**Hand-over note after the visit**

The customer makes equipment for deep-lane pallet racking and sells through dealers, who also service it. Forklifts can't enter the lanes. They want a two-way radio pallet shuttle: a battery carriage that a forklift sets on the lane's rails. It runs under a pallet, lifts it, carries it along the lane and sets it down.

- 200 a year; works cost about 9,000 euros.
- Payload 1,500 kg, its centre up to 100 mm off along the lane. Pallets are 1,200 across the lane and 1,000 along it, and stand at least 80 apart.
- Twenty pallets an hour, on average 20 m each way, for 8 hours on a charge. The system is 48 V, as dealers are equipped for. The pack is swapped by hand, or charged in place from 230 V.
- At least 0.9 m/s empty and 0.7 laden; lifting within 4 s.
- The rails are fixed. Their upright walls are 969 apart, with a 65 mm runway inside each. Pallets rest 195 above the runway and sag up to 10. Between the runways there is 50 free below them.
- End stops over both runways, 46 above them, may be met laden at 0.1 m/s.
- At most 1,250 long over everything, to suit the dealers' carrying frames, and 320 kg with battery, for their vans' tail lifts.
- If power fails, the laden shuttle stops within 1 m and the load stays up.
- An emergency stop at each end. Lifting parts must not trap fingers (gaps to ISO 13854, or guarded).
- Dry, dusty warehouses, 5 to 40 °C.

The customer is a sheet-metal and welding firm. It has no machine that can bore a whole frame in one setting, and about 20,000 euros for tooling.

---

**What the rails leave me**

A sagging pallet leaves 185 mm above the runway, and 50 below is free. I let the body hang 34 below the treads and put the lowered deck 176 above them, so the machine is 210 high and clears a sagging pallet by 9. A stroke of 45 raises the deck to 221, which lifts the pallet 26 off its ledges.

Four wheels of 120 x 50 carry it. Wheels of 160 would reach 160 above the runway, just where the lowered deck's bars lie. With 1,500 kg and a machine of about 280 kg, each wheel carries 445 kg. With the load 100 off, and its pallet 20 more, on a 690 wheelbase it is 1,500 x (0.5 + 120/690) + 140 = 1,151 kg on one axle, or 575 a wheel. I specify polyurethane on steel for 600 kg at 4 km/h.

Four free guide rollers, 964 over their faces, run between the 969 walls. The lane is straight, so nothing steers.

The deck is 1,090 long because I want sensors just beyond both ends of a 1,000 pallet, at 520 from the middle. They can then centre the shuttle. The raised deck overhangs a centred pallet by 45. If the pallet is 20 off, the most that the sensors miss, it overhangs by 65, still inside the 80 gap. Bumpers and buttons sit on the end faces and bring the length to 1,128.

**Lifting 1,500 kg from a flat box**

Payload and deck weigh about 15.3 kN. Four self-locking screw jacks would hold the load without a brake, but at 30% efficiency they need 15.3 kN x 45 mm / 4 s / 0.3 = 574 W, and they must be geared together. Hydraulics can creep down on a long carry. I choose two cross shafts with four cranks of 22.5 throw, turning half a turn. Both ends of the stroke are dead centres, so the load doesn't hang on a brake in travel.

At mid-stroke the shafts need 15.3 kN x 22.5 mm = 344 N m, about 372 with friction. A 500 W servo drives through a 250:1 reducer and a 20:14 duplex chain. The reducer's 330 N m gives about 455 at the shafts after chain loss. The chain pulls 372 N m / 50.7 mm = 7.3 kN, against 9 kN rated for the reducer's output bearings. A second chain links the shafts. One motor and two chains cost less than four actuators, and the price aim decides that.

With the load 120 off, the nearer shaft takes up to 6.5 kN a crank, at mid-stroke, where all the rollers stand 22.5 to one side. Each acts 64.5 mm outside its bearing's middle: 419 N m, or 158 MPa in the 30 mm journal, and about 190 MPa at the crank's keyseat. The shafts are therefore 42CrMo4, bought quenched and tempered.

The rollers run in forked tracks of two 12 mm webs, in wear plate because the crowned rollers press on a small spot. Each web carries a 10 mm bar under a rubber grip strip, so the pallet's weight goes straight down through the deck sheet and hardly bends it. That sheet can be 3 mm, about 24 kg. A flat 10 mm deck, less its hatch, would weigh about 70 kg; even without the two 6.7 kg bars, it would put the machine at about 313 kg and use up most of the margin to 320.

Four posts of 24.6 mm in bronze bushes take the horizontal forces. If two posts take a laden bump alone, each gets 2.63 kN about 80 mm from its bush: 210 N m, or 144 MPa in the C45 shank. Cushioned collars at their feet keep the deck captive.

**Driving and stopping**

Assuming a rolling coefficient of 0.02, the laden shuttle needs 1,780 x 9.81 x 0.02 = 350 N, or 21 N m at the axle. Two hub motors would need two drives for no gain in a straight lane. One 600 W servo, a 15:1 reducer and a 19:16 chain turn a through axle with both rear wheels: 30 N m rated, 90 peak, 168 rpm and 1.06 m/s. I limit laden travel to 0.8 m/s.

The chain's peak pull, 90 N m / 38.6 mm = 2.33 kN, is inside the reducer's 3.2 kN. The motor's 3.2 N m spring brake gives 57 N m at the axle, or 950 N, which stops 1,780 kg from 0.8 m/s in 0.6 m. The housings' noses reach into the wheels, so the axle's overhang is only 35.5 mm: 5.6 kN gives 76 MPa.

**A frame that is welded, not bored**

The bearing seats can't be bored in line after welding. I mill them in the flat side plates and ribs and weld the tub with mandrels through each pair. Sealed spherical roller bearings align themselves to what the welds pull. The right-hand ones float 4 mm each way; shims fix the left-hand ones. Axles and lift shafts use the same bearing in the same ductile-iron housing: eight a machine, 1,600 a year, from one casting pattern.

Most of the tub is laser-cut S235: 10 mm where shafts are carried, 4 mm for floor and end plates. At 200 a year this needs jigs, not press tools. The deck is one blank with eight bends. Besides the housings, only buffers, bumpers and the guide rollers' treads need moulds.

**Fingers, pack and wires**

The lowered deck stops 25 mm above side plates and guides. Four of its studs would end 17 from the plates' edges, so the plates are notched 10 deep under them, which leaves 26. The raised deck's webs still cover the gap over the side plates, as far as the guides. The side skirts are the weak spot: they come down to about 7 mm from the buffer blocks and 11 from the wheels. Before release they must be cut back until 25 mm stays free at both. The wheels then lie more open, and the stiffness of the deck's edges has to be worked out again. The model still has the skirts uncut. At the ends a gap opens, so a pressure-sensitive edge stands on each end plate. It switches after 2 mm and gives 10 more; the deck falls at no more than 20 mm/s.

The 48 V, 30 Ah pack weighs 15 kg and drops through a hatch onto a blind-mate plug. A sealed 8 A charger sits under it, behind a mains inlet at end A. Drives and charger cool into the floor without fans, which keeps dust out. Everything electric stands on the chassis except the hatch switch, whose lead hangs in a loop that takes the stroke. Power runs in a duct on one rib, signals on the other.

**From empty tub to test**

Brackets, buffer blocks, sensors and servo drives go in while the tub is empty. Then come the axles with their housings. Each lift shaft is built on the bench and lowered into open seats in the ribs. The beams slide onto the crank rollers, and the posts and guides follow. Then come the drives with their chains, panels and controls, wheels, guide rollers, tray and pack. The deck goes on last; eight nuts from below hold it, so a dealer who has unscrewed the hatch switch can lift it off to reach the drives.

**Against the brief**

- Payload: drives and axles hold at 1,500 kg, 120 off: 372 of 455 N m, and 76 MPa where 42CrMo4 bears about 150 under a press fit; the crank rollers at 6.5 kN and the lift shafts' life at the crank's seat are to be worked out and tested. Wheels are at 575 of 600 kg only if all four share; the tub is stiff, so their loads on uneven rails are to be worked out and tested.
- Twenty pallets an hour: 20/0.8 + 20/1.06 + 2 x 3.6 = 51 s before ramps, of 180 s each: met.
- Setting on the rails by forklift: not shown. Only 16 is free under the belly and a tine is about 40 thick, so the customer must say how the carrying frames hold the machine.
- Pallet gap: 15 mm left at worst when lifting; setting pallets down as exactly is to be tested.
- Eight hours: a cycle takes about 3.8 Wh, so 160 take 610; controls at up to 67 W take 540. That is 1,150 of 1,440 Wh before the converter's loss, resting on the assumed rolling coefficient. To be tested.
- 48 V, hand swap of 15 kg, 230 V charging at 8 A: met.
- Speed: 1.06 empty against 0.9, met by gearing; 0.8 laden against 0.7 rests on the same rolling coefficient, to be tested.
- Lift: 3.6 s at full motor speed; with ramps, to be tested.
- Rails: met, with 2.5 mm a side, 9 above and 16 below.
- End stops: 1,780 kg at 0.1 m/s is 8.9 J, shared by two rubber buffers that I allow 3 kN each. To be tested. They are good for creep speed only.
- Length 1,128 of 1,250: met. Mass about 280 of 320 kg: met as an estimate, to be weighed.
- Power failure: 0.6 m by calculation, to be tested. In mid-stroke the lift's brake holds 3.2 x 357 = 1,140 N m against 344: met.
- Emergency stops: one on each end face, met. Finger gaps: missed where the side skirts come down by the buffer blocks and wheels; otherwise 25 mm is drawn over side plates and guides and under the deck's studs, just the least in ISO 13854, so plates and guides must be set lower by the weld tolerance; at the ends the edge's stopping distance is to be tested.
- Heat at 40 °C, and dust on the open chains and bushes: to be tested.
- Boring limit: met, as the seats are milled before welding. Cost and tooling: not costed; both must be before release, against 9,000 and 20,000 euros. One lift motor, one through axle, the common housing and laser-cut weldments serve them.

Two more points stay open. A dead shuttle must be dragged against its brake, which resists with about 950 N, plus 350 of rolling when laden; a brake release and a towing eye must be added, as the model has neither. And the range finders lose a stored pallet at 0.8 m, after which the motor's encoder counts the rest; its error from slip and tread wear must be worked out against the 80 gap.

design.py (build123d, millimetres) builds the pieces and their assembly, and ends with product, the parts list, where each made piece names the folder of its shop programs. Its other words: bodies: what moves as one, the first standing still; joins: how the copies of a body hold; joints: a tree, each at 0 in the pose drawn; stops: copies that meet at the end of a range; loops: pins that close a linkage; couples: gears, screws, belts and cables; rolls: how it runs on the floor; cables: drawn only; order: each copy with the way it comes from, and how far; show: about six seconds of the product at work; along: threaded on before the wire is fixed; carries: the load of its use; yearly: how many are made in a year; spec: the ratings, loads, sizes and flows of such a product; drives: what moves each axis; tools: tool points with their payload; unit: two parts of one bought reducer or screw. Part 1 of 4:

FILE: design.py
"""Two-way radio pallet shuttle for 1500 kg. x runs across the lane, y along it (end A at -y), z up from the belly."""

import functools
import math
from collections import namedtuple

from build123d import *


SHEET, BEND_R = 3, 3  # deck, hatch and panels
PITCH = {3: 0.5, 4: 0.7, 5: 0.8, 6: 1, 8: 1.25, 10: 1.5, 12: 1.75}  # ISO 261 coarse
CLEAR = {3: 3.4, 4: 4.5, 5: 5.5, 6: 6.6, 8: 9, 10: 11, 12: 13.5}  # ISO 273 medium
SINK = 2.24  # head of an ISO 10642 screw over its thread
KEYS = {19: (6, 6, 3.5), 22: (6, 6, 3.5), 25: (8, 7, 4), 32: (10, 8, 5), 40: (12, 8, 5)}  # DIN 6885 by shaft: width, height, depth in the shaft

# Deck
DECK_X, DECK_Y = 460, 545  # half width, half length
FIELD_Z, LAND_Z, LAND_X, EDGE_CHAMFER = 200, 207, 344, 15
NOSE_X, CORNER_CUT = 360, 47  # the ends are square to NOSE_X, then swept back by CORNER_CUT
SKIRT_Z, END_SKIRT_Z, END_NOTCH_Z, END_NOTCH_X = 107, 137, 167, 282
SKIRT_RAKE, SLOPE = 25, math.tan(math.radians(60))  # run of the side skirt's cut corner; slope of notches and panels
ARCH_R, ARCH_Z, NOTCH_W, NOTCH_Z = 70, 109, 70, 157
SLOT_X, SLOT_Y, SLOT_SIZE = 270, 524, (40, 17)
STRIP_X, STRIP_W, STRIP_T, STRIP_INNER_Y, STRIP_OUTER_Y = 397, 90, 3, 535, 490
HATCH_Y, HATCH_SIZE, HATCH_GAP = -165, (360, 272), 1
HATCH_REAR_GAP = 2  # so that the hatch swings clear with its hinges welded 0.5 off
PULL_Y, PULL_SIZE, PULL_CUT = -252, (93, 56), (76, 42)
LEDGE_IN, LEDGE_OUT = 6, 12
HINGE_X, HINGE_Y, HINGE_Z, HINGE_R, HINGE_W, HINGE_T, LUG_T, HATCH_SWING = 120, 4, 189, 43, 12, 8, 10, 99  # gooseneck hinges
HINGE_EYE, HINGE_PLAY, HINGE_LEG, HINGE_FOOT = 6.2, 0.5, (-2.5, 7.5), (200, 10)  # the leg's edges beside the pin; the foot ribs the hatch
LUG_NOSE, LUG_TAIL, LUG_SEAM, LUG_DROP, LUG_RELIEF = 9, 50, 16, 12, 2  # about the hinge's pin
STUD_X, STUD_YS, STUD_L, STUD_SLOT = 422, (-450, -80, 80, 450), 20, (17, 13)  # the slots take up the welded tub's width
APRON_Y, APRON_SIZE, APRON_T, APRON_NOTCH = 505, (668, 56), 2, (56, 9)  # 6 behind the pallet sensors' screws
RUNNING_GAP = 5  # between deck and tub at each end: each weldment may be 3 off in length, and coats and the posts' play take 0.4

# Tub
TUB_X, TUB_Y, BEVEL, PLATE = 410, DECK_Y - SHEET - RUNNING_GAP, 50, 10
BAR_Z, FINGER_GAP = LAND_Z - SHEET - PLATE, 25  # the deck stops a finger's room (ISO 13854) above side plates, end plates and guides
TUB_Z = BAR_Z - FINGER_GAP
SIDE_Y, INNER_X = TUB_Y - BEVEL, TUB_X - PLATE
TUB_T, END_PLATE_Z, BELLY_STRIP_SIZE = 4, FIELD_Z - SHEET - FINGER_GAP, (796, 80, 2)  # floor and end plates; a rubber strip under each cross member
EDGE_SIZE, EDGE_LEG, EDGE_WING = (8, 20), (2, 12), 60  # safety edge on each end plate: its bulb, its bonded leg, its run along each facet
FLOOR_Z = BELLY_STRIP_SIZE[2] + TUB_T  # the floor's upper face
RIB_X, RIB_Y, RIB_Z = 322, 320, 175
MEMBER_W, MEMBER_H, MEMBER_WALL = 80, 40, 3  # box section under each axle
WALL_T, BULKHEAD_Y, BULKHEAD_Z, BULKHEAD_FOOT_Z, BULKHEAD_EAR_Z = 8, -36, 135, 62, 166
GUARD_W, GUARD_Z, GUARD_SLOT = 400, 190, (HINGE_T + 2 * RUNNING_GAP, 38)  # the bulkhead's crest parts the battery's room from the lift drive
PAD_OFFSET, PAD_SIZE = 14, (20, 60, 10)  # rubber rests of the deck, on the floor under its four tracks

# End faces; end B repeats end A
PANEL_Z, PANEL_H, PANEL_R, PANEL_SCREW_XS = 119.5, 46, 8, (90, 290)
DEVICE_XS, DEVICE_HOLE = (204, 254), 22.3  # IEC 60947-5-1 panel hole
CENTRE_Z, CENTRE_SIZE, CENTRE_R = 100, (120, 84), 10
WINDOW_SIZE = (40, 19)
PANE_SIZE, PANE_ROOM, CENTRE_OPENING, CENTRE_OPENING_Z = (48, 27), (50, 29), (88, 31), 77.5  # behind the centre panel
FIN_T, FIN_L, FIN_Z, FIN_SET_BACK = 8, 42, 139, 8  # carries the range finders
FINDER_AIMS = ((21, PANEL_Z, 0), (29, PANEL_Z - 3.5, 8))  # depth, height and tilt: one looks along the lane, one under the carried pallet up at the stored ones
STOP_AT, INLET_AT, INLET_CUT, INLET_SCREW_X = (-25, 77), (20, 75), (27.5, 20), 20  # IEC 60320 C14 inlet
EARTH_AT, EARTH_STUD_L, STUD_COLLAR_H, TERMINAL_T, TERMINAL_L, TERMINAL_D = (70, 97), 12, 0.8, 0.8, 11.3, 4  # inside end A
BUMPER_X, BUMPER_Z, BUMPER_L, BUMPER_H, BUMPER_OUT = 199, 70.5, 224, 30, 27  # they stand 4 ahead of the stop button
INSERT_SIZE, INSERT_SCREW_XS = (190, 16, 8), (-80, 0, 80)
BUFFER_X, BUFFER_Y, BUFFER_Z = 434, 482, 80
BLOCK_W, BLOCK_H, BLOCK_T, BLOCK_CHAMFER, BLOCK_SCREW, BLOCK_THREAD_L = 44, 50, 20, 5, 14, 14
STEM_D, STEM_L, STEM_IN, STEM_THREAD_L, STEM_RELIEF, STEM_RELIEF_D, BULLET_D, BULLET_L, BULLET_NOSE_R = 16, 25, 18, 18, 3, 7.8, 40, 41, 8

# Running gear
AXLE_Y, AXLE_Z, WHEEL_X, WHEEL_D, WHEEL_W, CORE_D = 345, 94, 474, 120, 50, 95
TREAD_EDGE_R, CORE_DISH_D = 2, 80  # the core is dished on its inner side, over the housing's nose
LOCK_D, LOCK_W, LOCK_PCD, LOCK_GRIP = 55, 26, 43, 0.02  # locking assembly 30 x 55
SHAFT_D, WHEEL_SEAT_D, SHOULDER_D = 40, 29.96, 36  # what bears on an inner ring stays clear of the bearing's seal
BEARING_BORE, BEARING_D, BEARING_W = 30, 62, 25  # BS2-2206-2RS, sealed on both sides: it aligns itself by half a degree, of which a bent shaft takes 0.2
JOURNAL_D = BEARING_BORE + 0.01  # ground to k6: the inner rings turn under their load, and must sit tight
JOURNAL_ROOT_R, BEARING_CORNER = 0.8, 1  # each journal is ground into its shoulder with a radius, which the inner ring's corner clears
FLANGE_SIZE, FLANGE_R, FLANGE_T, FLANGE_SCREWS = (132, 84), 18, 10, (108, 48)
SEAT_D, SPIGOT_D, SPIGOT_L, LIP_D, LIP_T = 76, 75.95, 18, 54, 2
HOUSING_NOSE_D, HOUSING_NOSE_L = 74, 12
BEARING_FLOAT, SHIM_T = 4, 2  # each way, for welded plates that stand up to 3 off: the right-hand bearings float in it; on the left shims fill it, shared out to centre the shaft
CLIP_GROOVE_D, CLIP_GROOVE_W = 65, 2.15  # DIN 472, 62 x 2
BEARING_AT = FLANGE_T + HOUSING_NOSE_L - LIP_T - BEARING_FLOAT - BEARING_W  # the bearing's inner face, from the flange's seat
SHIMS_AT = [BEARING_AT + z for z in (BEARING_W + SHIM_T, BEARING_W, -SHIM_T, -2 * SHIM_T)]
ROLLER_X, ROLLER_Y, ROLLER_Z, ROLLER_D, ROLLER_H = 452, 193, 100.5, 60, 25
SLEEVE_D, SLEEVE_BORE, SLEEVE_GROOVE_D, SLEEVE_GROOVE_W, SMALL_BEARING_BORE, SMALL_BEARING_D, SMALL_BEARING_W, SMALL_CLIP_T = 46, 34.99, 37, 1.6, 15, 35, 11, 1.5  # two 6202 and DIN 472 35 x 1.5
TREAD_KEY_D, TREAD_KEY_W = 44, 10  # the roller's tread fills a groove of its sleeve
SPACER_D, SPACER_L, SPACER_FLANGE_D, SPACER_FLANGE_T, FORK_PLAY, FORK_LEAD_IN = 15.01, 11.5, 21, 1.3, 0.4, 1  # pressed into each inner ring
STACK_H = 2 * SMALL_BEARING_W + SMALL_CLIP_T
FORK_GAP, FORK_T, FORK_W, FORK_NOSE, FORK_SHOULDER = STACK_H + 2 * SPACER_FLANGE_T + FORK_PLAY, 7, 62, 14.5, -7
FORK_BASE, FORK_BASE_T, FORK_SCREWS = (76, 68), 8, (58, 56)
PIN_BORE, PIN_D, PIN_HEAD_D, PIN_HEAD_H, PIN_DOME, PIN_FLATS = 12, 11.96, 34, 5, 4, 30
PIN_RECESS, PIN_LIFT, PIN_THREAD_L = 2.5, 0.2, 12  # the pin seats in the lower arm, its head just clear of the upper one
PIN_L = PIN_LIFT + FORK_T + FORK_GAP + PIN_RECESS

# Chains to ISO 606: pitch, roller, inner width, outer width, plate height, tooth width, rows
CHAIN_08B1 = (12.7, 8.51, 7.75, 17, 11.8, 7.2, (0,))
CHAIN_10B2 = (15.875, 10.16, 9.65, 36.2, 14.7, 9, (-8.3, 8.3))
TRAVEL_TEETH, LIFT_TEETH, LINK_TEETH = (19, 16), (20, 14), 16  # sprocket and pinion
TRAVEL_LINKS, LIFT_LINKS, LINK_LINKS = 32, 34, 66


def pitch_radius(chain, teeth):
    return chain[0] / 2 / math.sin(math.pi / teeth)


def centre_distance(chain, teeth, other, links):
    """The distance at which a chain of so many links is taut on two sprockets."""
    distance, step = links * chain[0] / 2, pitch_radius(chain, teeth) - pitch_radius(chain, other)
    for _ in range(12):
        lean = math.asin(step / distance)
        distance = (links - (teeth + other) / 2 - (teeth - other) * lean / math.pi) * chain[0] / 2 / math.cos(lean)
    return distance


# Lift
STROKE, LIFT_Z = 45, 72  # the lift chain runs 8 above the floor
THROW, LIFT_Y = STROKE / 2, centre_distance(CHAIN_10B2, LINK_TEETH, LINK_TEETH, LINK_LINKS) / 2
CRANK_X, CRANK_D, CRANK_T, CRANK_BORE, CRANK_SEAT_D = RIB_X + SPIGOT_L + BEARING_FLOAT, 76, 30, 25, 24.98
CRANK_SPACER = (30.2, SHOULDER_D, CRANK_X - RIB_X + BEARING_AT - 0.1)  # between each crank and its bearing's inner ring
FOLLOWER_D, FOLLOWER_W, FOLLOWER_STUD, FOLLOWER_PITCH, FOLLOWER_SHANK, FOLLOWER_L = 32, 14, 12, 1.5, 12, 25  # cam follower CF12-1
LIFT_CHAIN_X, LIFT_KEY_X, HUB_KEY_L, CRANK_KEY_L = 262, 269, 50, 25
WEB_X, WEB_T, WEB_Y, WEB_END_Z, WEB_BELLY_Z = CRANK_X + CRANK_T + 3, 12, 400, 120, 76  # the webs stand under the grip strips; the tub's width, the shims' steps and the posts' play take 2.7 of their gap to the cranks
WEB_HOLES = [(y, 150) for y in (-300, -150, 150, 300)]  # to sling and clamp it by
TRACK_PLAY, TRACK_MOUTH, TRACK_BACK = 0.3, 20, 62
BAR_X, BAR_SIZE = 395, (90, 950)
POST_X, POST_Y, POST_D, POST_ROOT_R = 380, 440, 24.6, 2  # one short bush a post, with play for a degree of lean
POST_FLANGE_D, POST_FLANGE_T, POST_SCREWS = 60, 10, (30, 30)  # four M8 keep the flange shut to 580 N m; two posts that take a laden bump alone get 210 each
POST_SEAT_D, POST_SPIGOT_D, POST_SPIGOT_L = 16, 15.95, 4
COLLAR_D, COLLAR_T, COLLAR_SCREW_L, CUSHION_T = 34, 3, 20, 4  # the collar is an ISO 7094 washer
BUSH_BORE, BUSH_D, BUSH_L, BUSH_FLANGE_D, BUSH_FLANGE_T, BUSH_PRESS = 25, 32, 25, 39, 3.5, 0.04  # ISO 2795, r7 in an H7 seat
GUIDE_SIZE, GUIDE_SCREWS, GUIDE_BORE, BUSH_SEAT_L = (40, 70, 36), (52, 18), 27, 23
GUIDE_TOP, GUIDE_STEP_Y, STUD_NOTCH_W = TUB_Z - POST_FLANGE_T, 394, 60  # guides and the side plates' ends keep the finger's room under the posts' flanges, and notches in the plates keep it under the deck's inner studs
GUIDE_Z = GUIDE_TOP - BUSH_FLANGE_T - GUIDE_SIZE[2] / 2
POST_L = BAR_Z - (GUIDE_Z - GUIDE_SIZE[2] / 2) + STROKE + CUSHION_T
SHOE_SIZE, SHOE_CHAMFER, SHOE_SCREW_X, SHOE_SCREW_Z, SHOE_SLOT_L = (60, 70, 20), 3, 16, 150, 28

# Drives
Reducer = namedtuple("Reducer", "ratio body length pilot pilot_l circle screw shaft shaft_l flange")
TRAVEL_REDUCER = Reducer(15, 90, 120, 68, 8, 80, 6, 22, 46, 0)  # round 90 frame, tapped face
LIFT_REDUCER = Reducer(250, 98, 200, 90, 30, 120, 8, 32, 88, 101)  # 100 frame, square flange
MOTOR_W, MOTOR_PILOT, MOTOR_PCD, MOTOR_SHAFT, MOTOR_FLANGE_T = 80, 70, 90, 19, 8  # 80 mm servo flange
MOTOR_L, MOTOR_SOCKETS = 175, {"motor": 55, "brake": 120, "encoder": 157}  # behind the flange
TRAVEL_C = centre_distance(CHAIN_08B1, *TRAVEL_TEETH, TRAVEL_LINKS)
LIFT_C = centre_distance(CHAIN_10B2, *LIFT_TEETH, LIFT_LINKS)
TRAVEL_DRIVE_X, TRAVEL_DRIVE_Y, TRAVEL_CHAIN_X, TRAVEL_KEY_X, AXLE_KEY_L = -248, AXLE_Y + TRAVEL_C, -284, -274, 32
LIFT_DRIVE_X, LIFT_DRIVE_Z = 211, 110
LIFT_DRIVE_Y = LIFT_Y - math.sqrt(LIFT_C**2 - (LIFT_DRIVE_Z - LIFT_Z) ** 2)
BED_T, TENSION_TRAVEL = 12, 6
BED_Z = FLOOR_Z + BED_T
BRACKET_T, BRACKET_D, FOOT_W, FOOT_L, FOOT_SCREWS = 10, 96, 80, 98, [(x, y) for x in (56, 83) for y in (22, -22)]  # of the travel drive; its foot stays 9 from the cross member, clear of the weld
LIFT_WALL_T, LIFT_PLATE_SIZE, LIFT_PLATE_SCREWS = 12, (180, 120), (136, 72)
ACCESS_D, ACCESS_RIM = 14, 20  # in the lift wall, for a driver to the housing's screws behind it

# Electrics
BATTERY_SIZE, BATTERY_TAPER, TRAY_Z, TRAY_T, TRAY_H, TRAY_FLARE = (340, 240, 84), (5, 15), 95, 3, 36, 6
TRAY_X, TRAY_L, TRAY_GAP = 173, 249, 3  # the tray ends a gap short of the bulkhead, and its slots let it move as far each way
TONGUE_X, TONGUE_W, TONGUE_L, TONGUE_RELIEF, TONGUE_SLOT = 149, 34, 14, 4, (40, 8)  # it lies on four tongues: two in slots of the bulkhead, two screwed down on the tray wall
TRAY_WALL_Y, TRAY_WALL_FOOT, TRAY_WALL_HEAD, TRAY_THREAD_L = MEMBER_W / 2 - AXLE_Y + WALL_T, 200, (340, 25), 11
BATTERY_Y, BATTERY_Z = BULKHEAD_Y - WALL_T - TRAY_GAP - TRAY_L / 2, TRAY_Z + TRAY_T
PLUG_Y, PLUG_SIZE, PLUG_NOSE, PLUG_LEAD_IN, PLUG_SCREW_X = -262, (76, 30, 20), (40, 20, 16), 4, 30  # stands in the tray: the pack plugs itself in, and one way round only
PLUG_ROOM = (PLUG_NOSE[0] + 1, PLUG_NOSE[1] + 1)
SENSOR_SIZE, SENSOR_SCREW_X, SENSOR_BELOW = (32, 22, 12), 12.5, 7
SENSOR_PAD_SIZE, PAD_ABOVE, PAD_FOOT, PAD_REBATE = (44, 32, 7), 8, 8, 3  # the safety edge's leg passes in the rebate
PALLET_SENSOR_Z, LANE_SENSOR_Y, LANE_SENSOR_Z = 163, 440, 48  # the lane sensors look outward at the rails' walls, 14 above the running face
LANE_WINDOW, SHELF_SIZE, SHELF_REACH = (24, 12), (44, 28, 8), 17
ANTENNA_X, ANTENNA_Y, ANTENNA_WINDOW, ANTENNA_SCREW_X, FLANGE_LUG_T = 302, -450, (60, 26), 38, 4
RESISTOR_AT, RESISTOR_SIZE, RESISTOR_SCREWS, RESISTOR_FOOT_T, RESISTOR_LUG_X = (294, -408), (27, 28, 14), ((9.15, 9.9), (-9.15, -9.9)), 2, 23  # 25 W in an aluminium housing, on the floor
REED_X, REED_SIZE, REED_EAR, REED_STUD_X, REED_STUD_L, REED_GAP = 90, (51, 16, 7), (12, 4), 20, 8, 3  # the hatch's switch under the ledge, and its magnet under the hatch
PROX_AT, PROX_L, PROX_GAP = ((-70, WEB_BELLY_Z + 6), (-100, WEB_BELLY_Z + STROKE - 6)), 60, 2
BAY_Y, MOUNT_X, MOUNT_SIZE, MOUNT_T = -436, -46, (602, 96), 3
MOUNT_Z = FLOOR_Z + MOUNT_T
RAIL_X, RAIL_L, RAIL_SCREW_XS, MOUNT_SCREWS = 32, 440, (-170, 30, 230), ((-341, BAY_Y - 32), (-341, BAY_Y + 32))  # EN 60715 rail, 35 x 7.5
BOARD_X, BOARD_SIZE, BOARD_T, BOARD_SCREWS, STANDOFF_D, STANDOFF_L = -266, (140, 84), 1.6, (130, 74), 4.2, 10
BOARD_Z = FLOOR_Z + STANDOFF_L
SENSOR_PLUGS = [(-54 + 13.5 * k, 32) for k in range(8)]
SIGNAL_PLUGS, BUTTON_PLUGS = [[(x + 13.5 * k, -32) for k in range(2)] for x in (-28, -1)]
SUPPLY_PLUG, PLC_PLUG = (44, -32), (60, -2)
SERVO_XS, SERVO_SIZE, SERVO_SCREWS, SERVO_SOCKET = (122, 274), (150, 96, 36), (140, 70), (22, 14, 4)
SERVO_PORTS = {"encoder": (-42, -30), "motor": (-10, -30), "supply": (22, -30), "brake": (-26, 0), "bus out": (6, 0), "control out": (38, 0), "bus in": (-42, 20), "control in": (-10, 30), "link": (22, 30)}
CHARGER_AT, CHARGER_SIZE, CHARGER_SCREWS, DEVICE_EAR = (-132, -112), (200, 110, 55), (188, 80), 12  # on the floor under the tray
FUSE_AT, FUSE_RAIL_L, FUSE_SCREW_XS, FUSE_WINDOW = (95, -114), 116, (-40, 40), (96, 102)  # reached through the hatch and the tray when the pack is out
DUCT_Z, DUCT_SIZE, DUCT_SCREW_YS, LOOM_Y = 164, (25, 40, 620), (-280, -120, 120, 280), TUB_Y - 59
MODULES = {  # on the rail: x, width, height
    "Radio receiver": (-155, 54, 58), "Controller": (-60, 125, 70), "Safety relay": (20, 22.5, 100), "Converter": (62, 53, 55),
    "Power relay": (103.5, 27, 78), "Second contactor": (145, 54, 94), "Contactor": (200, 54, 94), "Precharge relay": (237, 18, 78)}
FUSES = {"Control fuse": (-41, 18, 64), "Main fuse": (-11, 36, 74), "Charge fuse": (19, 18, 64), "Mains fuse": (41, 18, 64)}  # on their own rail: place along it, width, height

BELOW, ABOVE = (Align.CENTER, Align.CENTER, Align.MAX), (Align.CENTER, Align.CENTER, Align.MIN)
SIDES = (1, -1)


def outline(*corners):
    """A face through corners (x, y) or (x, y, radius)."""
    with BuildSketch() as flat:
        with BuildLine():
            Polyline(*[corner[:2] for corner in corners], close=True)
        make_face()
        for x, y, radius in (corner for corner in corners if len(corner) == 3):
            fillet(flat.vertices().sort_by_distance((x, y, 0))[0], radius)
    face = flat.sketch.face()
    return face if face.normal_at().Z > 0 else -face


def mirrored(*corners):
    """The corners of a right half, followed by those of the left."""
    return [*corners, *[(-corner[0], *corner[1:]) for corner in reversed(corners)]]


def bent_section(points, thickness, radius):
    """The section of a bent sheet whose one face runs through the points; the metal lies to their left."""
    points = [Vector(point) for point in points]
    ways = [(b - a).normalized() for a, b in zip(points, points[1:])]
    near, far = [], []
    for point, before, after in zip(points, [ways[0], *ways], [*ways, ways[-1]]):
        shift = Vector(-before.Y - after.Y, before.X + after.X) * (thickness / (1 + before.dot(after)))
        turn = before.cross(after).Z
        radii = [(), ()] if abs(turn) < 1e-9 else [(radius + thickness,), (radius,)][:: 1 if turn > 0 else -1]
        near.append((point.X, point.Y, *radii[0]))
        far.append((point.X + shift.X, point.Y + shift.Y, *radii[1]))
    return outline(*near, *reversed(far))


def half_section(*corners):
    """Corners (radius, z) of a turned piece, to be revolved about z."""
    return Plane.XZ * outline(*corners)


def blind_thread(size, depth):
    """The room of a tapped hole below z = 0, drilled three pitches deeper."""
    core, deep = (size - PITCH[size]) / 2, depth + 3 * PITCH[size]
    with BuildPart() as room:
        revolve(half_section((0, 0), (size / 2, 0), (size / 2, -depth), (core, -depth), (core, -deep), (0, -deep - core * math.tan(math.radians(20)))))
    return room.part


def grid(across, up):
    return [(x * across / 2, y * up / 2) for x in SIDES for y in SIDES]


def facing(point, way, across=None):
    """A place whose z points that way."""
    return Location(Plane(point, across or ((0, 1, 0) if way[0] else (1, 0, 0)), way))


def outboard(x, y, z, side=1):
    """A place on a shaft that runs across the lane: z toward that side, y up."""
    return facing((x, y, z), (side, 0, 0), (0, side, 0))


# ---------------------------------------------------------------- tub

def side_plate_holes():
    """Holes of a side plate, (y, z): for bearing housings, roller brackets, buffer blocks and guide blocks."""
    spread = lambda y, z, pattern: [(s * y + u, z + v) for s in SIDES for u, v in pattern]
    return (spread(AXLE_Y, AXLE_Z, grid(*FLANGE_SCREWS)), spread(ROLLER_Y, ROLLER_Z, grid(*FORK_SCREWS)),
            spread(BUFFER_Y - BLOCK_T / 2, BUFFER_Z, [(0, BLOCK_SCREW), (0, -BLOCK_SCREW)]), spread(POST_Y, GUIDE_Z, grid(*GUIDE_SCREWS)))


def make_side_plate():
    housings, forks, blocks, guides = side_plate_holes()
    with BuildPart() as plate:
        with BuildSketch():
            add(outline(*mirrored((SIDE_Y, 0), (SIDE_Y, GUIDE_TOP), (GUIDE_STEP_Y, GUIDE_TOP, 4), (GUIDE_STEP_Y, TUB_Z, 4),
                                  *[(STUD_YS[2] + side * STUD_NOTCH_W / 2, z, 4) for side, z in ((1, TUB_Z), (1, GUIDE_TOP), (-1, GUIDE_TOP), (-1, TUB_Z))])))
            with Locations((LANE_SENSOR_Y, LANE_SENSOR_Z)):
                RectangleRounded(*LANE_WINDOW, 2, mode=Mode.SUBTRACT)  # a lane sensor looks through it
        extrude(amount=PLATE)
        with Locations((AXLE_Y, AXLE_Z), (-AXLE_Y, AXLE_Z)):
            Hole(SEAT_D / 2)
        for places, size in ((housings + guides, 8), (forks, CLEAR[6]), (blocks, CLEAR[8])):
            with Locations(*places):
                Hole(size / 2)
    return plate.part


def floor_screws():
    """Those through the mounting plate; those of servo drives, antenna and charger; those of the fuses' rail."""
    servos = [(x + u, v - BAY_Y) for x in SERVO_XS for u, v in grid(*SERVO_SCREWS)]
    antenna = [(ANTENNA_X + side * ANTENNA_SCREW_X, ANTENNA_Y) for side in SIDES]
    charger = [(CHARGER_AT[0] + u, CHARGER_AT[1] + v) for u, v in grid(*CHARGER_SCREWS)]
    return [*[(x, BAY_Y) for x in RAIL_SCREW_XS], *MOUNT_SCREWS], servos + antenna + charger, [(FUSE_AT[0], FUSE_AT[1] + along) for along in FUSE_SCREW_XS]


def resistor_screws():
    return [(RESISTOR_AT[0] + u, RESISTOR_AT[1] + v) for u, v in RESISTOR_SCREWS]


def make_floor():
    with BuildPart() as floor:
        with BuildSketch():
            Rectangle(2 * INNER_X, 2 * SIDE_Y)
            with Locations((ANTENNA_X, ANTENNA_Y)):
                RectangleRounded(*ANTENNA_WINDOW, 4, mode=Mode.SUBTRACT)
        extrude(amount=TUB_T)
        with Locations(*sum(floor_screws(), [])):
            Hole(4 / 2)
        with Locations(*resistor_screws()):
            Hole(3 / 2)
    return floor.part


def panel_screws():
    """Screws of the right-hand panel and of the centre panel, (x, z)."""
    rise = PANEL_H / 2 - PANEL_R
    side = [(PANEL_SCREW_XS[0], PANEL_Z + rise), (PANEL_SCREW_XS[1], PANEL_Z - rise)]
    return side, [(x, CENTRE_Z + z) for x, z in grid(CENTRE_SIZE[0] - 2 * CENTRE_R, CENTRE_SIZE[1] - 2 * CENTRE_R)]


def end_plate_screws():
    side, centre = panel_screws()
    return [(s * x, z) for s in SIDES for x, z in side] + centre


def make_end_plate():
    """One blank: the face, the bevel under it and two corner facets. The face's outside lies on z = 0; y is up."""
    setback = (2 * TUB_T) * math.tan(math.pi / 8)
    flank, stub, seam = BEVEL * math.sqrt(2) - TUB_T, setback + 1, 3.1  # the mitres stand open by a seam for the weld
    spread = lambda along: along / math.sqrt(2) - seam
    lean = stub / math.sqrt(2)
    with BuildPart() as plate:
        with BuildSketch(Plane.ZX.offset(BEVEL + setback)):  # face with the bends of both facets
            add(bent_section([(-lean, -NOSE_X - lean), (0, -NOSE_X), (0, NOSE_X), (-lean, NOSE_X + lean)], TUB_T, TUB_T))
        extrude(amount=END_PLATE_Z - BEVEL - setback)
        with BuildSketch(Plane.YZ):  # bend of the bevel
            add(bent_section([(BEVEL + stub, 0), (BEVEL, 0), (BEVEL - lean, -lean)], TUB_T, TUB_T))
        extrude(amount=NOSE_X - setback, both=True)
        with BuildSketch(Plane((0, BEVEL, 0), (-1, 0, 0), (0, -1, 1))):
            add(outline(*mirrored((NOSE_X - setback, -stub), (NOSE_X + spread(stub + 1), -stub - 1), (NOSE_X + spread(flank), -flank))).rotate(Axis.Z, 180))
        extrude(amount=-TUB_T)
        for side in SIDES:
            with BuildSketch(Plane((side * NOSE_X, BEVEL, 0), (1, 0, -side), (side, 0, 1))):
                add(outline(*[(side * u, v) for u, v in ((stub, setback), (stub + 1, -spread(stub + 1)), (flank, -spread(flank)), (flank, END_PLATE_Z - BEVEL), (stub, END_PLATE_Z - BEVEL))]))
            extrude(amount=-TUB_T)
        with BuildSketch():  # openings behind the panels
            with Locations(*[(side * sum(DEVICE_XS) / 2, PANEL_Z) for side in SIDES]):
                RectangleRounded(94, 36, 4)
            with Locations((0, CENTRE_OPENING_Z)):
                RectangleRounded(*CENTRE_OPENING, 3)
            with Locations((0, PANEL_Z)):
                RectangleRounded(*PANE_ROOM, 2)
            with Locations(*[(side * BUMPER_X + x, BUMPER_Z) for side in SIDES for x in INSERT_SCREW_XS]):
                Circle(CLEAR[6] / 2)
            with Locations(*end_plate_screws()):
                Circle(4 / 2)
        extrude(amount=-TUB_T, mode=Mode.SUBTRACT)
    return plate.part


def make_cross_member():
    with BuildPart() as member:
        with BuildSketch(Plane.YZ):
            RectangleRounded(MEMBER_W, MEMBER_H, 2 * MEMBER_WALL)
            RectangleRounded(MEMBER_W - 2 * MEMBER_WALL, MEMBER_H - 2 * MEMBER_WALL, MEMBER_WALL, mode=Mode.SUBTRACT)
        extrude(amount=INNER_X, both=True)
    return member.part


def rib_screws():
    return [(side * LIFT_Y + u, LIFT_Z + v) for side in SIDES for u, v in grid(*FLANGE_SCREWS)]


def make_rib():
    """The lift shafts drop into its two open seats; it stands over the bulkhead and on both cross members."""
    foot, step = AXLE_Y - MEMBER_W / 2, FLOOR_Z + MEMBER_H
    with BuildPart() as rib:
        with BuildSketch():
            add(outline(*mirrored((foot, FLOOR_Z), (foot, step), (RIB_Y, step), (RIB_Y, RIB_Z - 50), (RIB_Y - 25, RIB_Z, 5))))
            with Locations(*[(side * LIFT_Y, LIFT_Z + RIB_Z / 2) for side in SIDES]):
                SlotCenterToCenter(RIB_Z, SEAT_D, rotation=90, mode=Mode.SUBTRACT)
            with Locations((BULKHEAD_Y - WALL_T / 2, 0)):
                Rectangle(WALL_T + 0.4, 2 * BULKHEAD_FOOT_Z, mode=Mode.SUBTRACT)
        extrude(amount=PLATE)
        for places, size in ((rib_screws(), 8), (PROX_AT, 12), ([(y, DUCT_Z) for y in DUCT_SCREW_YS], 4)):
            with Locations(*places):
                Hole(size / 2)
    return rib.part


def bulkhead_screws():
    return [(side * SHOE_SCREW_X - LIFT_CHAIN_X, SHOE_SCREW_Z) for side in SIDES]


def make_bulkhead():
    with BuildPart() as wall:
        with BuildSketch():
            add(outline(*mirrored((INNER_X, FLOOR_Z), (INNER_X, BULKHEAD_FOOT_Z), (RIB_X - 0.2, BULKHEAD_FOOT_Z), (RIB_X - 0.2, BULKHEAD_Z))))
            with Locations((-LIFT_CHAIN_X, BULKHEAD_Z)):
                RectangleRounded(SHOE_SIZE[0], 2 * (BULKHEAD_EAR_Z - BULKHEAD_Z), 4)  # carries the chain shoe
            with Locations((0, BULKHEAD_Z)):
                RectangleRounded(GUARD_W, 2 * (GUARD_Z - BULKHEAD_Z), 8)
            with Locations(*[(side * (HINGE_X + HINGE_PLAY + HINGE_T / 2), GUARD_Z) for side in SIDES]):
                SlotOverall(2 * GUARD_SLOT[1], GUARD_SLOT[0], rotation=90, mode=Mode.SUBTRACT)  # for the goosenecks
            with Locations((-LIFT_CHAIN_X, LIFT_Z + 1)):
                RectangleRounded(48, 106, 5, mode=Mode.SUBTRACT)  # the link chain passes here
            with Locations(*[(side * TONGUE_X, TRAY_Z + TONGUE_SLOT[1] / 2) for side in SIDES]):
                RectangleRounded(*TONGUE_SLOT, 1, mode=Mode.SUBTRACT)  # for the battery tray's tongues
        extrude(amount=WALL_T)
        with Locations(*bulkhead_screws()):
            Hole(6 / 2)
    return wall.part


def make_tray_wall():
    """The battery tray is screwed down on its top edge; cables pass under its arms."""
    foot, head, neck = TRAY_WALL_FOOT / 2, TRAY_WALL_HEAD[0] / 2, TRAY_Z - TRAY_WALL_HEAD[1]
    with BuildPart() as wall:
        with BuildSketch():
            add(outline(*mirrored((foot, FLOOR_Z), (foot, neck, 6), (head, neck, 4), (head, TRAY_Z, 2))))
        extrude(amount=WALL_T)
        with Locations(*[facing((side * TONGUE_X, TRAY_Z, WALL_T / 2), (0, 1, 0)) for side in SIDES]):
            add(blind_thread(4, TRAY_THREAD_L), mode=Mode.SUBTRACT)
    return wall.part


def make_travel_bed():
    """Welded to the floor and, along its +y edge, to the rear cross member."""
    front = TRAVEL_C - MEMBER_W / 2
    with BuildPart() as bed:
        with BuildSketch():
            with Locations((0, front)):
                Rectangle(FOOT_L + 4, front + (FOOT_W + TENSION_TRAVEL) / 2, align=(Align.MIN, Align.MAX))
        extrude(amount=BED_T)
        with Locations(*FOOT_SCREWS):
            Hole(8 / 2)
    return bed.part


def lift_wall_screws():
    return [(LIFT_DRIVE_Y + y, LIFT_DRIVE_Z + z) for y, z in grid(*LIFT_PLATE_SCREWS)]


def make_lift_wall():
    """Carries the lift chain's pull to the bulkhead and the rear cross member; reducer and lift shaft drop into its two notches."""
    foot, step, top = AXLE_Y - MEMBER_W / 2, FLOOR_Z + MEMBER_H, LIFT_DRIVE_Z + LIFT_PLATE_SIZE[1] / 2
    shoulder_y, shoulder_z = LIFT_Y + FLANGE_SCREWS[0] / 2 + ACCESS_RIM, LIFT_Z + FLANGE_SCREWS[1] / 2 + ACCESS_RIM
    with BuildPart() as wall:
        with BuildSketch():
            add(outline((BULKHEAD_Y, FLOOR_Z), (foot, FLOOR_Z), (foot, step), (RIB_Y, step), (RIB_Y, LIFT_Z), (shoulder_y, shoulder_z), (LIFT_Y, shoulder_z),
                        (LIFT_Y, top), (BULKHEAD_Y + 15, top), (BULKHEAD_Y, BULKHEAD_Z)))
            with Locations(*[(LIFT_Y + y, LIFT_Z + z) for y, z in grid(*FLANGE_SCREWS)]):
                Circle(ACCESS_D / 2, mode=Mode.SUBTRACT)
            for y, z, width in ((LIFT_Y, LIFT_Z, SHAFT_D + 6), (LIFT_DRIVE_Y, LIFT_DRIVE_Z, LIFT_REDUCER.pilot + TENSION_TRAVEL + 2)):
                with Locations((y, z + top / 2)):
                    SlotCenterToCenter(top, width, rotation=90, mode=Mode.SUBTRACT)
        extrude(amount=LIFT_WALL_T)
        with Locations(*lift_wall_screws()):
            Hole(12 / 2)
    return wall.part


def make_sensor_pad():
    """Its foot is welded on at z = 0; the sensor's screws lie on the x axis."""
    length, height, t = SENSOR_PAD_SIZE
    with BuildPart() as pad:
        with Locations((0, PAD_ABOVE)):
            Box(length, height, t, align=(Align.CENTER, Align.MAX, Align.MIN))
            Box(length, height - PAD_FOOT, PAD_REBATE, align=(Align.CENTER, Align.MAX, Align.MIN), mode=Mode.SUBTRACT)
        with GridLocations(2 * SENSOR_SCREW_X, 0, 2, 1):
            Hole(3 / 2)
    return pad.part


def make_sensor_shelf():
    """The sensor lies on z = 0 with its screws on the x axis; the +y edge is welded to a side plate from below."""
    with BuildPart() as shelf:
        with BuildSketch():
            edge = SHELF_REACH - SHELF_SIZE[1]
            add(outline(*mirrored((SHELF_SIZE[0] / 2, SHELF_REACH), (SHELF_SIZE[0] / 2, edge, 4))))
        extrude(amount=-SHELF_SIZE[2])
        with GridLocations(2 * SENSOR_SCREW_X, 0, 2, 1):
            Hole(3 / 2)
    return shelf.part


def finder_seats():
    """One range finder on each face of a fin."""
    return [Pos(depth, z, FIN_T * (1 - k)) * Rot(0, 0, 90 - tilt) * Rot(0, 180 * k, 0) for k, (depth, z, tilt) in enumerate(FINDER_AIMS)]


def fin_screws():
    return [tuple((seat * Pos(side * SENSOR_SCREW_X, 0)).position)[:2] for seat in finder_seats() for side in SIDES]


def make_sensor_fin():
    """Its foot, on x = 0, is welded to an end plate between the two centre openings; y is up."""
    low, high = CENTRE_OPENING_Z + CENTRE_OPENING[1] / 2, PANEL_Z - PANE_ROOM[1] / 2
    with BuildPart() as fin:
        with BuildSketch():
            add(outline((0, low), (FIN_L, low, 4), (FIN_L, FIN_Z, 4), (FIN_SET_BACK, FIN_Z, 4), (FIN_SET_BACK, high, 2), (0, high)))
        extrude(amount=FIN_T)
        with Locations(*fin_screws()):
            Hole(3 / 2)
    return fin.part


def make_belly_strip():
    with BuildPart() as strip:  # a forklift's tines bear here
        with BuildSketch():
            RectangleRounded(*BELLY_STRIP_SIZE[:2], 8)
        extrude(amount=BELLY_STRIP_SIZE[2])
    return strip.part


def make_deck_pad():
    with BuildPart() as pad:
        with BuildSketch():
            RectangleRounded(*PAD_SIZE[:2], 2)
        extrude(amount=PAD_SIZE[2])
    return pad.part


# ---------------------------------------------------------------- deck

def make_deck():
    setback = (BEND_R + SHEET) * math.tan(math.pi / 8)
    land_end, side_y = DECK_X - EDGE_CHAMFER - setback, DECK_Y - CORNER_CUT
    land_y = DECK_Y - CORNER_CUT * (land_end - NOSE_X) / (DECK_X - NOSE_X)
    slant, notch_run = EDGE_CHAMFER * math.sqrt(2), (NOTCH_Z - SKIRT_Z) / SLOPE
    with BuildPart() as deck:
        with BuildSketch(Plane.XZ):
            half = [(LAND_X - LAND_Z + FIELD_Z, FIELD_Z), (LAND_X, LAND_Z), (DECK_X - EDGE_CHAMFER, LAND_Z), (DECK_X, LAND_Z - EDGE_CHAMFER), (DECK_X, SKIRT_Z)]
            add(bent_section(mirrored(*reversed(half)), SHEET, BEND_R))
        extrude(amount=DECK_Y, both=True)
        with BuildSketch(Plane.XY.offset(LAND_Z)):  # swept corners, hatch opening and sensor slots
            for sx, sy in grid(2, 2):
                add(outline((sx * NOSE_X, sy * DECK_Y), (sx * land_end, sy * land_y), (sx * DECK_X, sy * land_y), (sx * DECK_X, sy * DECK_Y)))
            with Locations((0, HATCH_Y)):
                Rectangle(*HATCH_SIZE)
            with Locations(*grid(2 * SLOT_X, 2 * SLOT_Y)):
                Rectangle(*SLOT_SIZE)
        extrude(amount=-LAND_Z, mode=Mode.SUBTRACT)
        for side in SIDES:  # the sweep runs on across the chamfer, square to the sheet
            with BuildSketch(Plane((side * (DECK_X - EDGE_CHAMFER), 0, LAND_Z), (side, 0, -1), (side, 0, 1))):
                for end in SIDES:
                    add(outline((setback, end * land_y), (slant - setback, end * side_y), (LAND_Z, end * side_y), (LAND_Z, end * DECK_Y), (setback, end * DECK_Y)))
            extrude(amount=-SKIRT_Z, mode=Mode.SUBTRACT)
        with BuildSketch(Plane.YZ):  # wheel arches, roller notches and raked corners of the skirts
            for end in SIDES:
                with Locations((end * AXLE_Y, ARCH_Z - 10)):
                    SlotCenterToCenter(20, 2 * ARCH_R, rotation=90)
                with Locations((end * ROLLER_Y, 0)):
                    add(outline(*mirrored((NOTCH_W / 2 + notch_run, SKIRT_Z), (NOTCH_W / 2, NOTCH_Z, 5))))
                add(outline((end * side_y, END_SKIRT_Z), (end * (side_y - SKIRT_RAKE), SKIRT_Z), (end * side_y, SKIRT_Z)))
        extrude(amount=DECK_X, both=True, mode=Mode.SUBTRACT)
    return deck.part


def make_end_skirt():
    """Welded under the deck's end and ground flush. Its outside lies on z = 0; y is up."""
    sweep = math.atan2(CORNER_CUT, DECK_X - NOSE_X)
    wing, top, gap = (DECK_X - SHEET - NOSE_X) / math.cos(sweep), LAND_Z - SHEET, 1
    tip, inset = (-wing * math.sin(sweep), DECK_X - SHEET), SHEET * math.tan(math.pi / 8)
    with BuildPart() as skirt:
        with BuildSketch(Plane.ZX.offset(END_SKIRT_Z)):
            add(bent_section([(tip[0], -tip[1]), (0, -NOSE_X), (0, NOSE_X), tip], SHEET, BEND_R))
        extrude(amount=top - END_SKIRT_Z)
        with BuildSketch():
            add(outline(*mirrored((LAND_X + inset + gap - LAND_Z + FIELD_Z, FIELD_Z - SHEET), (LAND_X + inset + gap, top))))
            add(outline(*mirrored((END_NOTCH_X + (END_NOTCH_Z - END_SKIRT_Z) / SLOPE, END_SKIRT_Z), (END_NOTCH_X, END_NOTCH_Z))))
        extrude(amount=-SHEET, mode=Mode.SUBTRACT)
        drop = EDGE_CHAMFER - SHEET + inset + gap
        for side in SIDES:  # under the deck's chamfer
            with BuildSketch(Plane((side * NOSE_X, 0, 0), (math.cos(sweep), 0, -side * math.sin(sweep)), (side * math.sin(sweep), 0, math.cos(sweep)))):
                add(outline((side * (wing - drop / math.cos(sweep)), top), (side * wing, top - drop), (side * wing, top)))
            extrude(amount=-SHEET, mode=Mode.SUBTRACT)
    return skirt.part


def make_apron():
    """Hangs from the deck behind the pallet sensors, and screens drives and electrics from the gap that opens over the safety edge; y is up."""
    with BuildPart() as apron:
        with BuildSketch():
            add(outline(*mirrored((APRON_SIZE[0] / 2, 0), (APRON_SIZE[0] / 2, -APRON_SIZE[1], 6))))
            with Locations(*[(x, -APRON_SIZE[1]) for x in (-SLOT_X, 0, SLOT_X)]):
                RectangleRounded(APRON_NOTCH[0], 2 * APRON_NOTCH[1], 3, mode=Mode.SUBTRACT)  # over the sensors' leads and the range finders
        extrude(amount=APRON_T)
    return apron.part


def make_grip_strip():
    with BuildPart() as strip:
        with BuildSketch():
            add(outline((-STRIP_W / 2, -STRIP_INNER_Y), (STRIP_W / 2, -STRIP_OUTER_Y), (STRIP_W / 2, STRIP_OUTER_Y), (-STRIP_W / 2, STRIP_INNER_Y)))
        extrude(amount=STRIP_T)
    return strip.part


def make_hatch():
    with BuildPart() as hatch:
        with BuildSketch():
            with Locations((0, (HATCH_GAP - HATCH_REAR_GAP) / 2)):
                RectangleRounded(HATCH_SIZE[0] - 2 * HATCH_GAP, HATCH_SIZE[1] - HATCH_GAP - HATCH_REAR_GAP, 1)
            with Locations((0, PULL_Y - HATCH_Y)):
                Rectangle(*PULL_CUT, mode=Mode.SUBTRACT)
        extrude(amount=SHEET)
    return hatch.part


def make_ledge():
    x, y = HATCH_SIZE[0] / 2, HATCH_SIZE[1] / 2
    with BuildPart() as ledge:
        with BuildSketch():
            add(outline(*mirrored((x + LEDGE_OUT, -y - LEDGE_OUT, 4), (x + LEDGE_OUT, y - 16), (x - LEDGE_IN, y - 16), (x - LEDGE_IN, LEDGE_IN - y, 2))))
        extrude(amount=SHEET)
    return ledge.part


def make_hinge_arm():
    """A gooseneck about the hinge's pin; its straight leg stops on the deck when the hatch is open."""
    under = FIELD_Z - SHEET - HINGE_Z
    with BuildPart() as arm:
        with BuildSketch():
            Circle(HINGE_R + HINGE_W / 2)
            Circle(HINGE_R - HINGE_W / 2, mode=Mode.SUBTRACT)
            with Locations((HINGE_LEG[1], under)):
                Rectangle(2 * HINGE_R, 2 * HINGE_R, align=(Align.MAX, Align.MAX), mode=Mode.INTERSECT)
            with Locations((-HINGE_R, under)):
                Rectangle(*HINGE_FOOT, align=(Align.MAX, Align.MAX))
            with Locations((HINGE_LEG[1], 0)):
                Rectangle(HINGE_LEG[1] - HINGE_LEG[0], HINGE_R, align=(Align.MAX, Align.MAX))
            Circle(HINGE_LEG[1])
            Circle(HINGE_EYE / 2, mode=Mode.SUBTRACT)
        extrude(amount=HINGE_T)
    return arm.part

def make_hinge_lug():
    """Welded along the inner side and the end of its tail, clear of thread and arm. Turned end for end, the deck stands on the bulkhead by these tails and won't go down."""
    under = FIELD_Z - SHEET - HINGE_Z
    with BuildPart() as lug:
        with BuildSketch():
            add(outline((LUG_TAIL, under), (LUG_SEAM, under), (LUG_SEAM - LUG_RELIEF, under - LUG_RELIEF), (-LUG_NOSE, under - LUG_RELIEF, 4), (-LUG_NOSE, -LUG_DROP, 4), (LUG_TAIL, -LUG_DROP, 4)))
        extrude(amount=LUG_T)
        Hole(5 / 2)
    return lug.part


def track_outline(y):
    """One forked track, from its upper lip round to its lower one."""
    top = LIFT_Z - THROW + FOLLOWER_D / 2
    low, end = top - FOLLOWER_D - TRACK_PLAY, y + THROW + FOLLOWER_D / 2 + 2
    return [(y - TRACK_MOUTH, top), (end, top, 10), (end, low, 10), (y - TRACK_MOUTH, low)]


def web_outline():
    """With the deck up its lower edge is still under the side plate's top, so that it shuts the gap over the plate."""
    sole = FLOOR_Z + PAD_SIZE[2]
    corners = [(WEB_Y, BAR_Z), (-WEB_Y, BAR_Z), (-WEB_Y, WEB_END_Z, 5), (-LIFT_Y - 90, WEB_END_Z, 20), (-LIFT_Y - TRACK_MOUTH, WEB_BELLY_Z)]
    for y in (-LIFT_Y, LIFT_Y):
        corners += [*track_outline(y), (y - TRACK_MOUTH, sole), (y + TRACK_BACK, sole, 15), (y + TRACK_BACK, WEB_BELLY_Z, 8)]
        corners += [(LIFT_Y - TRACK_MOUTH, WEB_BELLY_Z, 4)] if y < 0 else []
    return corners + [(LIFT_Y + 98, WEB_END_Z, 20), (WEB_Y, WEB_END_Z, 5)]


def make_beam_web():
    with BuildPart() as web:
        with BuildSketch():
            add(outline(*web_outline()))
            with Locations(*WEB_HOLES):
                Circle(CLEAR[8] / 2, mode=Mode.SUBTRACT)
        extrude(amount=WEB_T)
    return web.part


def post_seats():
    """In a beam's bar: the holes for the posts' spigots, and those for their screws."""
    seats = [(POST_X - BAR_X, side * POST_Y) for side in SIDES]
    return seats, [(x + u, y + v) for x, y in seats for u, v in grid(*POST_SCREWS)]


def make_beam_bar():
    seats, screws = post_seats()
    with BuildPart() as bar:
        with BuildSketch():
            RectangleRounded(*BAR_SIZE, 10)
            with Locations(*[(STUD_X - BAR_X, y) for y in STUD_YS]):
                SlotOverall(*STUD_SLOT, mode=Mode.SUBTRACT)
        extrude(amount=PLATE)
        with Locations(*[facing((x, y, 0), (0, 0, -1)) for x, y in seats]):
            CounterSinkHole(POST_SEAT_D / 2, POST_SEAT_D / 2 + 0.5, counter_sink_angle=90)
        with Locations(*[(x, y, PLATE) for x, y in screws]):
            CounterSinkHole(CLEAR[8] / 2, SINK * 4, counter_sink_angle=90)
    return bar.part


def post_head():
    """Spigot and seat, (radius, z) from the top."""
    r, rim = POST_SPIGOT_D / 2, POST_FLANGE_D / 2
    return [(r - 0.5, POST_SPIGOT_L), (r, POST_SPIGOT_L - 0.5), (r, 0), (rim - 0.5, 0), (rim, -0.5)]


def make_post():
    """Its flange seats under the beam's bar at z = 0. A collar screwed to its foot keeps the deck captive, through a rubber cushion that gives as the cranks reach dead centre."""
    r, rim, under = POST_D / 2, POST_FLANGE_D / 2, -POST_FLANGE_T
    with BuildPart() as post:
        revolve(half_section((0, POST_SPIGOT_L), *post_head(), (rim, under + 0.5), (rim - 0.5, under), (r, under, POST_ROOT_R), (r, 1 - POST_L), (r - 1, -POST_L), (0, -POST_L)))
        with Locations(*grid(*POST_SCREWS)):
            Hole(8 / 2)
        with Locations(facing((0, 0, -POST_L), (0, 0, -1))):
            add(blind_thread(10, COLLAR_SCREW_L), mode=Mode.SUBTRACT)
    return post.part


def make_guide_block():
    back = INNER_X - POST_X
    with BuildPart() as block:
        with Locations((back - GUIDE_SIZE[0] / 2, 0, 0)):
            Box(*GUIDE_SIZE)
        with Locations((0, 0, GUIDE_SIZE[2] / 2)):
            CounterBoreHole(GUIDE_BORE / 2, BUSH_D / 2, BUSH_SEAT_L)
        rims = block.edges().filter_by(GeomType.CIRCLE).sort_by(Axis.Z)
        chamfer([rims[0], rims[-1]], 0.5)
        with Locations(*[outboard(back, y, z) for y, z in grid(*GUIDE_SCREWS)]):
            Hole(CLEAR[8] / 2)
    return block.part


# ---------------------------------------------------------------- panels, bumpers and buffers

def side_panel(side):
    screws = [(side * x, z) for x, z in panel_screws()[0]]
    low, high = PANEL_Z - PANEL_H / 2, PANEL_Z + PANEL_H / 2
    reach, run = PANEL_R * SLOPE, PANEL_H / SLOPE
    inner, outer = PANEL_SCREW_XS[0] - reach, PANEL_SCREW_XS[1] + reach
    with BuildPart() as panel:
        with BuildSketch():
            add(outline(*[(side * x, z, PANEL_R) for x, z in ((inner, high), (inner + run, low), (outer, low), (outer - run, high))]))
            with Locations(*[(side * x, PANEL_Z) for x in DEVICE_XS]):
                Circle(DEVICE_HOLE / 2, mode=Mode.SUBTRACT)
        extrude(amount=SHEET)
        with Locations(*[(x, z, SHEET) for x, z in screws]):
            CounterSinkHole(CLEAR[4] / 2, SINK * 2, counter_sink_angle=90)
    return panel.part


def make_button_panel():
    return side_panel(-1)


def make_signal_panel():
    return side_panel(1)


def centre_panel(inlet):
    with BuildPart() as panel:
        with BuildSketch():
            with Locations((0, CENTRE_Z)):
                RectangleRounded(*CENTRE_SIZE, CENTRE_R)
            with Locations((0, PANEL_Z)):
                Rectangle(*WINDOW_SIZE, mode=Mode.SUBTRACT)
            with Locations(STOP_AT):
                Circle(DEVICE_HOLE / 2, mode=Mode.SUBTRACT)
            if inlet:
                with Locations(INLET_AT):
                    RectangleRounded(*INLET_CUT, 2, mode=Mode.SUBTRACT)
                    with GridLocations(2 * INLET_SCREW_X, 0, 2, 1):
                        Circle(3 / 2, mode=Mode.SUBTRACT)
        extrude(amount=SHEET)
        with Locations(*[(x, z, SHEET) for x, z in panel_screws()[1]]):
            CounterSinkHole(CLEAR[4] / 2, SINK * 2, counter_sink_angle=90)
    return panel.part


def make_inlet_panel():
    return centre_panel(inlet=True)


def make_laser_panel():
    return centre_panel(inlet=False)  # at end B


def make_window_pane():
    """Bonded behind a centre panel's window; black to the eye, clear to the range finders' infrared."""
    with BuildPart() as pane:
        with BuildSketch():
            RectangleRounded(*PANE_SIZE, 2)
        extrude(amount=SHEET)
    return pane.part


def make_bumper_insert():
    with BuildPart() as insert:
        with BuildSketch():
            SlotOverall(*INSERT_SIZE[:2])
        extrude(amount=INSERT_SIZE[2])
        with Locations(*[(x, 0) for x in INSERT_SCREW_XS]):
            Hole(6 / 2)
    return insert.part


def make_bumper():
    r = BUMPER_H / 2
    with BuildPart() as bumper:
        with BuildSketch():
            SlotOverall(BUMPER_L, BUMPER_H)
        extrude(amount=BUMPER_OUT)
        fillet(bumper.edges().group_by(Axis.Z)[-1], r - 0.5)
        with BuildSketch():
            SlotOverall(*INSERT_SIZE[:2])
        extrude(amount=INSERT_SIZE[2], mode=Mode.SUBTRACT)
    return bumper.part


def make_buffer_block():
    """The stud's hole is its z axis; it seats on the side plate at -x."""
    back, front = TUB_X - BUFFER_X, TUB_X - BUFFER_X + BLOCK_W
    with BuildPart() as block:
        with Locations(((back + front) / 2, 0, 0)):
            Box(BLOCK_W, BLOCK_H, BLOCK_T)
        chamfer(block.edges().filter_by(Axis.Z).group_by(Axis.X)[-1], BLOCK_CHAMFER)
        Hole(10 / 2)
        with Locations(*[facing((back, side * BLOCK_SCREW, 0), (-1, 0, 0)) for side in SIDES]):
            add(blind_thread(8, BLOCK_THREAD_L), mode=Mode.SUBTRACT)
    return block.part


def stud_head():
    """The end of a buffer stud that the rubber grips, (radius, z) from the stem's foot."""
    r = STEM_D / 2
    return [(r, STEM_L + 5), (r - 2, STEM_L + 5), (r - 2, STEM_L + 11), (r, STEM_L + 11), (r, STEM_L + STEM_IN), (0, STEM_L + STEM_IN)]


def make_buffer_stud():
    with BuildPart() as stud:  # thread and head
        revolve(half_section((0, -STEM_THREAD_L), (4, -STEM_THREAD_L), (5, 1 - STEM_THREAD_L), (5, -STEM_RELIEF), (STEM_RELIEF_D / 2, -STEM_RELIEF), (STEM_RELIEF_D / 2, 0), (STEM_D / 2, 0), *stud_head()))
    return stud.part


def bullet_body():
    """A tangent ogive with a round nose and a small flat on its tip."""
    r, tip, flat = BULLET_D / 2, STEM_L + BULLET_L, 0.5
    nose = Vector(flat, tip - BULLET_NOSE_R)
    flank_r = ((r - flat) ** 2 + (BULLET_L - BULLET_NOSE_R) ** 2 - BULLET_NOSE_R**2) / 2 / (r - flat - BULLET_NOSE_R)
    blend = nose + (nose - Vector(r - flank_r, STEM_L)).normalized() * BULLET_NOSE_R
    with BuildPart() as body:
        with BuildSketch(Plane.XZ):
            with BuildLine():
                Polyline((flat, tip), (0, tip), (0, STEM_L), (r, STEM_L))
                RadiusArc(blend, (r, STEM_L), flank_r)
                RadiusArc((flat, tip), blend, BULLET_NOSE_R)
            make_face()
        revolve(axis=Axis.Z)
    return body.part


def make_buffer():
    with BuildPart() as bullet:
        add(bullet_body())
        revolve(half_section((0, 0), (STEM_D / 2, 0), *stud_head()), mode=Mode.SUBTRACT)
    return bullet.part


# ---------------------------------------------------------------- running gear

def make_housing():
    """For a BS2-2206-2RS bearing, on axles and lift shafts alike. The flange's seat lies on z = 0."""
    r, clip, lip = BEARING_D / 2, BEARING_AT - BEARING_FLOAT, BEARING_AT + BEARING_W + BEARING_FLOAT
    groove, nose = clip - CLIP_GROOVE_W, FLANGE_T + HOUSING_NOSE_L
    with BuildPart() as housing:
        with BuildSketch():
            RectangleRounded(*FLANGE_SIZE, FLANGE_R)
        extrude(amount=FLANGE_T)
        revolve(half_section((0, 0), (HOUSING_NOSE_D / 2, 0), (HOUSING_NOSE_D / 2, nose - 1), (HOUSING_NOSE_D / 2 - 1, nose), (0, nose)))
        revolve(half_section((0, 0), (SPIGOT_D / 2, 0), (SPIGOT_D / 2, 1 - SPIGOT_L), (SPIGOT_D / 2 - 1, -SPIGOT_L), (0, -SPIGOT_L)))
        revolve(half_section((0, -SPIGOT_L), (r + 0.5, -SPIGOT_L), (r, 0.5 - SPIGOT_L), (r, groove), (CLIP_GROOVE_D / 2, groove), (CLIP_GROOVE_D / 2, clip), (r, clip),
                             (r, lip), (LIP_D / 2, lip), (LIP_D / 2, nose), (0, nose)), mode=Mode.SUBTRACT)
        with Locations(*[(x, y, FLANGE_T) for x, y in grid(*FLANGE_SCREWS)]):
            CounterSinkHole(CLEAR[8] / 2, SINK * 4, counter_sink_angle=90)
    return housing.part


def shoulder_profile(z):
    return [(JOURNAL_D / 2, z, JOURNAL_ROOT_R), (SHOULDER_D / 2, z), (SHAFT_D / 2, z - (SHAFT_D - SHOULDER_D) / 2)]


def axle_profile():
    """Half an axle, (radius, z) from its end to the middle."""
    shoulder = TUB_X + BEARING_AT
    lead = shoulder + BEARING_W
    return [(WHEEL_SEAT_D / 2 - 1, WHEEL_X), (WHEEL_SEAT_D / 2, WHEEL_X - 1), (WHEEL_SEAT_D / 2, lead + 1), (JOURNAL_D / 2, lead), *shoulder_profile(shoulder)]


def lift_shaft_profile():
    shoulder, end = RIB_X - BEARING_AT - BEARING_W, CRANK_X + CRANK_T - 1
    return [(CRANK_SEAT_D / 2 - 1, end), (CRANK_SEAT_D / 2, end - 1), (CRANK_SEAT_D / 2, CRANK_X), (JOURNAL_D / 2 - 0.5, CRANK_X), (JOURNAL_D / 2, CRANK_X - 0.5), *shoulder_profile(shoulder)]


AXLE_KEYSEATS = [(TRAVEL_KEY_X, SHAFT_D, AXLE_KEY_L)]  # place, shaft, length
LIFT_KEYSEATS = [(side * x, d, length) for side in SIDES for x, d, length in ((LIFT_KEY_X, SHAFT_D, HUB_KEY_L), (CRANK_X + CRANK_T / 2 - 0.5, CRANK_BORE, CRANK_KEY_L))]


def shaft(profile, keyseats):
    with BuildPart() as part:
        revolve(half_section((0, profile[0][1]), *profile, *[(r, -z, *root) for r, z, *root in reversed(profile)], (0, -profile[0][1])))
        for z, d, length in keyseats:
            with BuildSketch(Plane((0, d / 2 - KEYS[d][2], z), (0, 0, 1), (0, 1, 0))):
                SlotOverall(length, KEYS[d][0])
            extrude(amount=KEYS[d][1], mode=Mode.SUBTRACT)
    return part.part


def make_axle():
    return shaft(axle_profile(), AXLE_KEYSEATS)


def make_lift_shaft():
    return shaft(lift_shaft_profile(), LIFT_KEYSEATS)


def sleeve_profile():
    """Where sleeve and tread meet, from the top down."""
    half = [(SLEEVE_D / 2, ROLLER_H / 2), (SLEEVE_D / 2, TREAD_KEY_W / 2), (TREAD_KEY_D / 2, TREAD_KEY_W / 2)]
    return half + [(r, -z) for r, z in reversed(half)]


def make_roller_tread():
    h = ROLLER_H / 2
    with BuildPart() as tread:
        revolve(half_section(*sleeve_profile(), (ROLLER_D / 2, -h, 2.5), (ROLLER_D / 2, h, 2.5)))
    return tread.part


def make_roller_sleeve():
    r, h, w = SLEEVE_BORE / 2, ROLLER_H / 2, SLEEVE_GROOVE_W / 2
    half = [(r + 0.5, h), (r, h - 0.5), (r, w), (SLEEVE_GROOVE_D / 2, w)]
    with BuildPart() as sleeve:
        revolve(half_section(*half, *[(x, -z) for x, z in reversed(half)], *reversed(sleeve_profile())))
    return sleeve.part
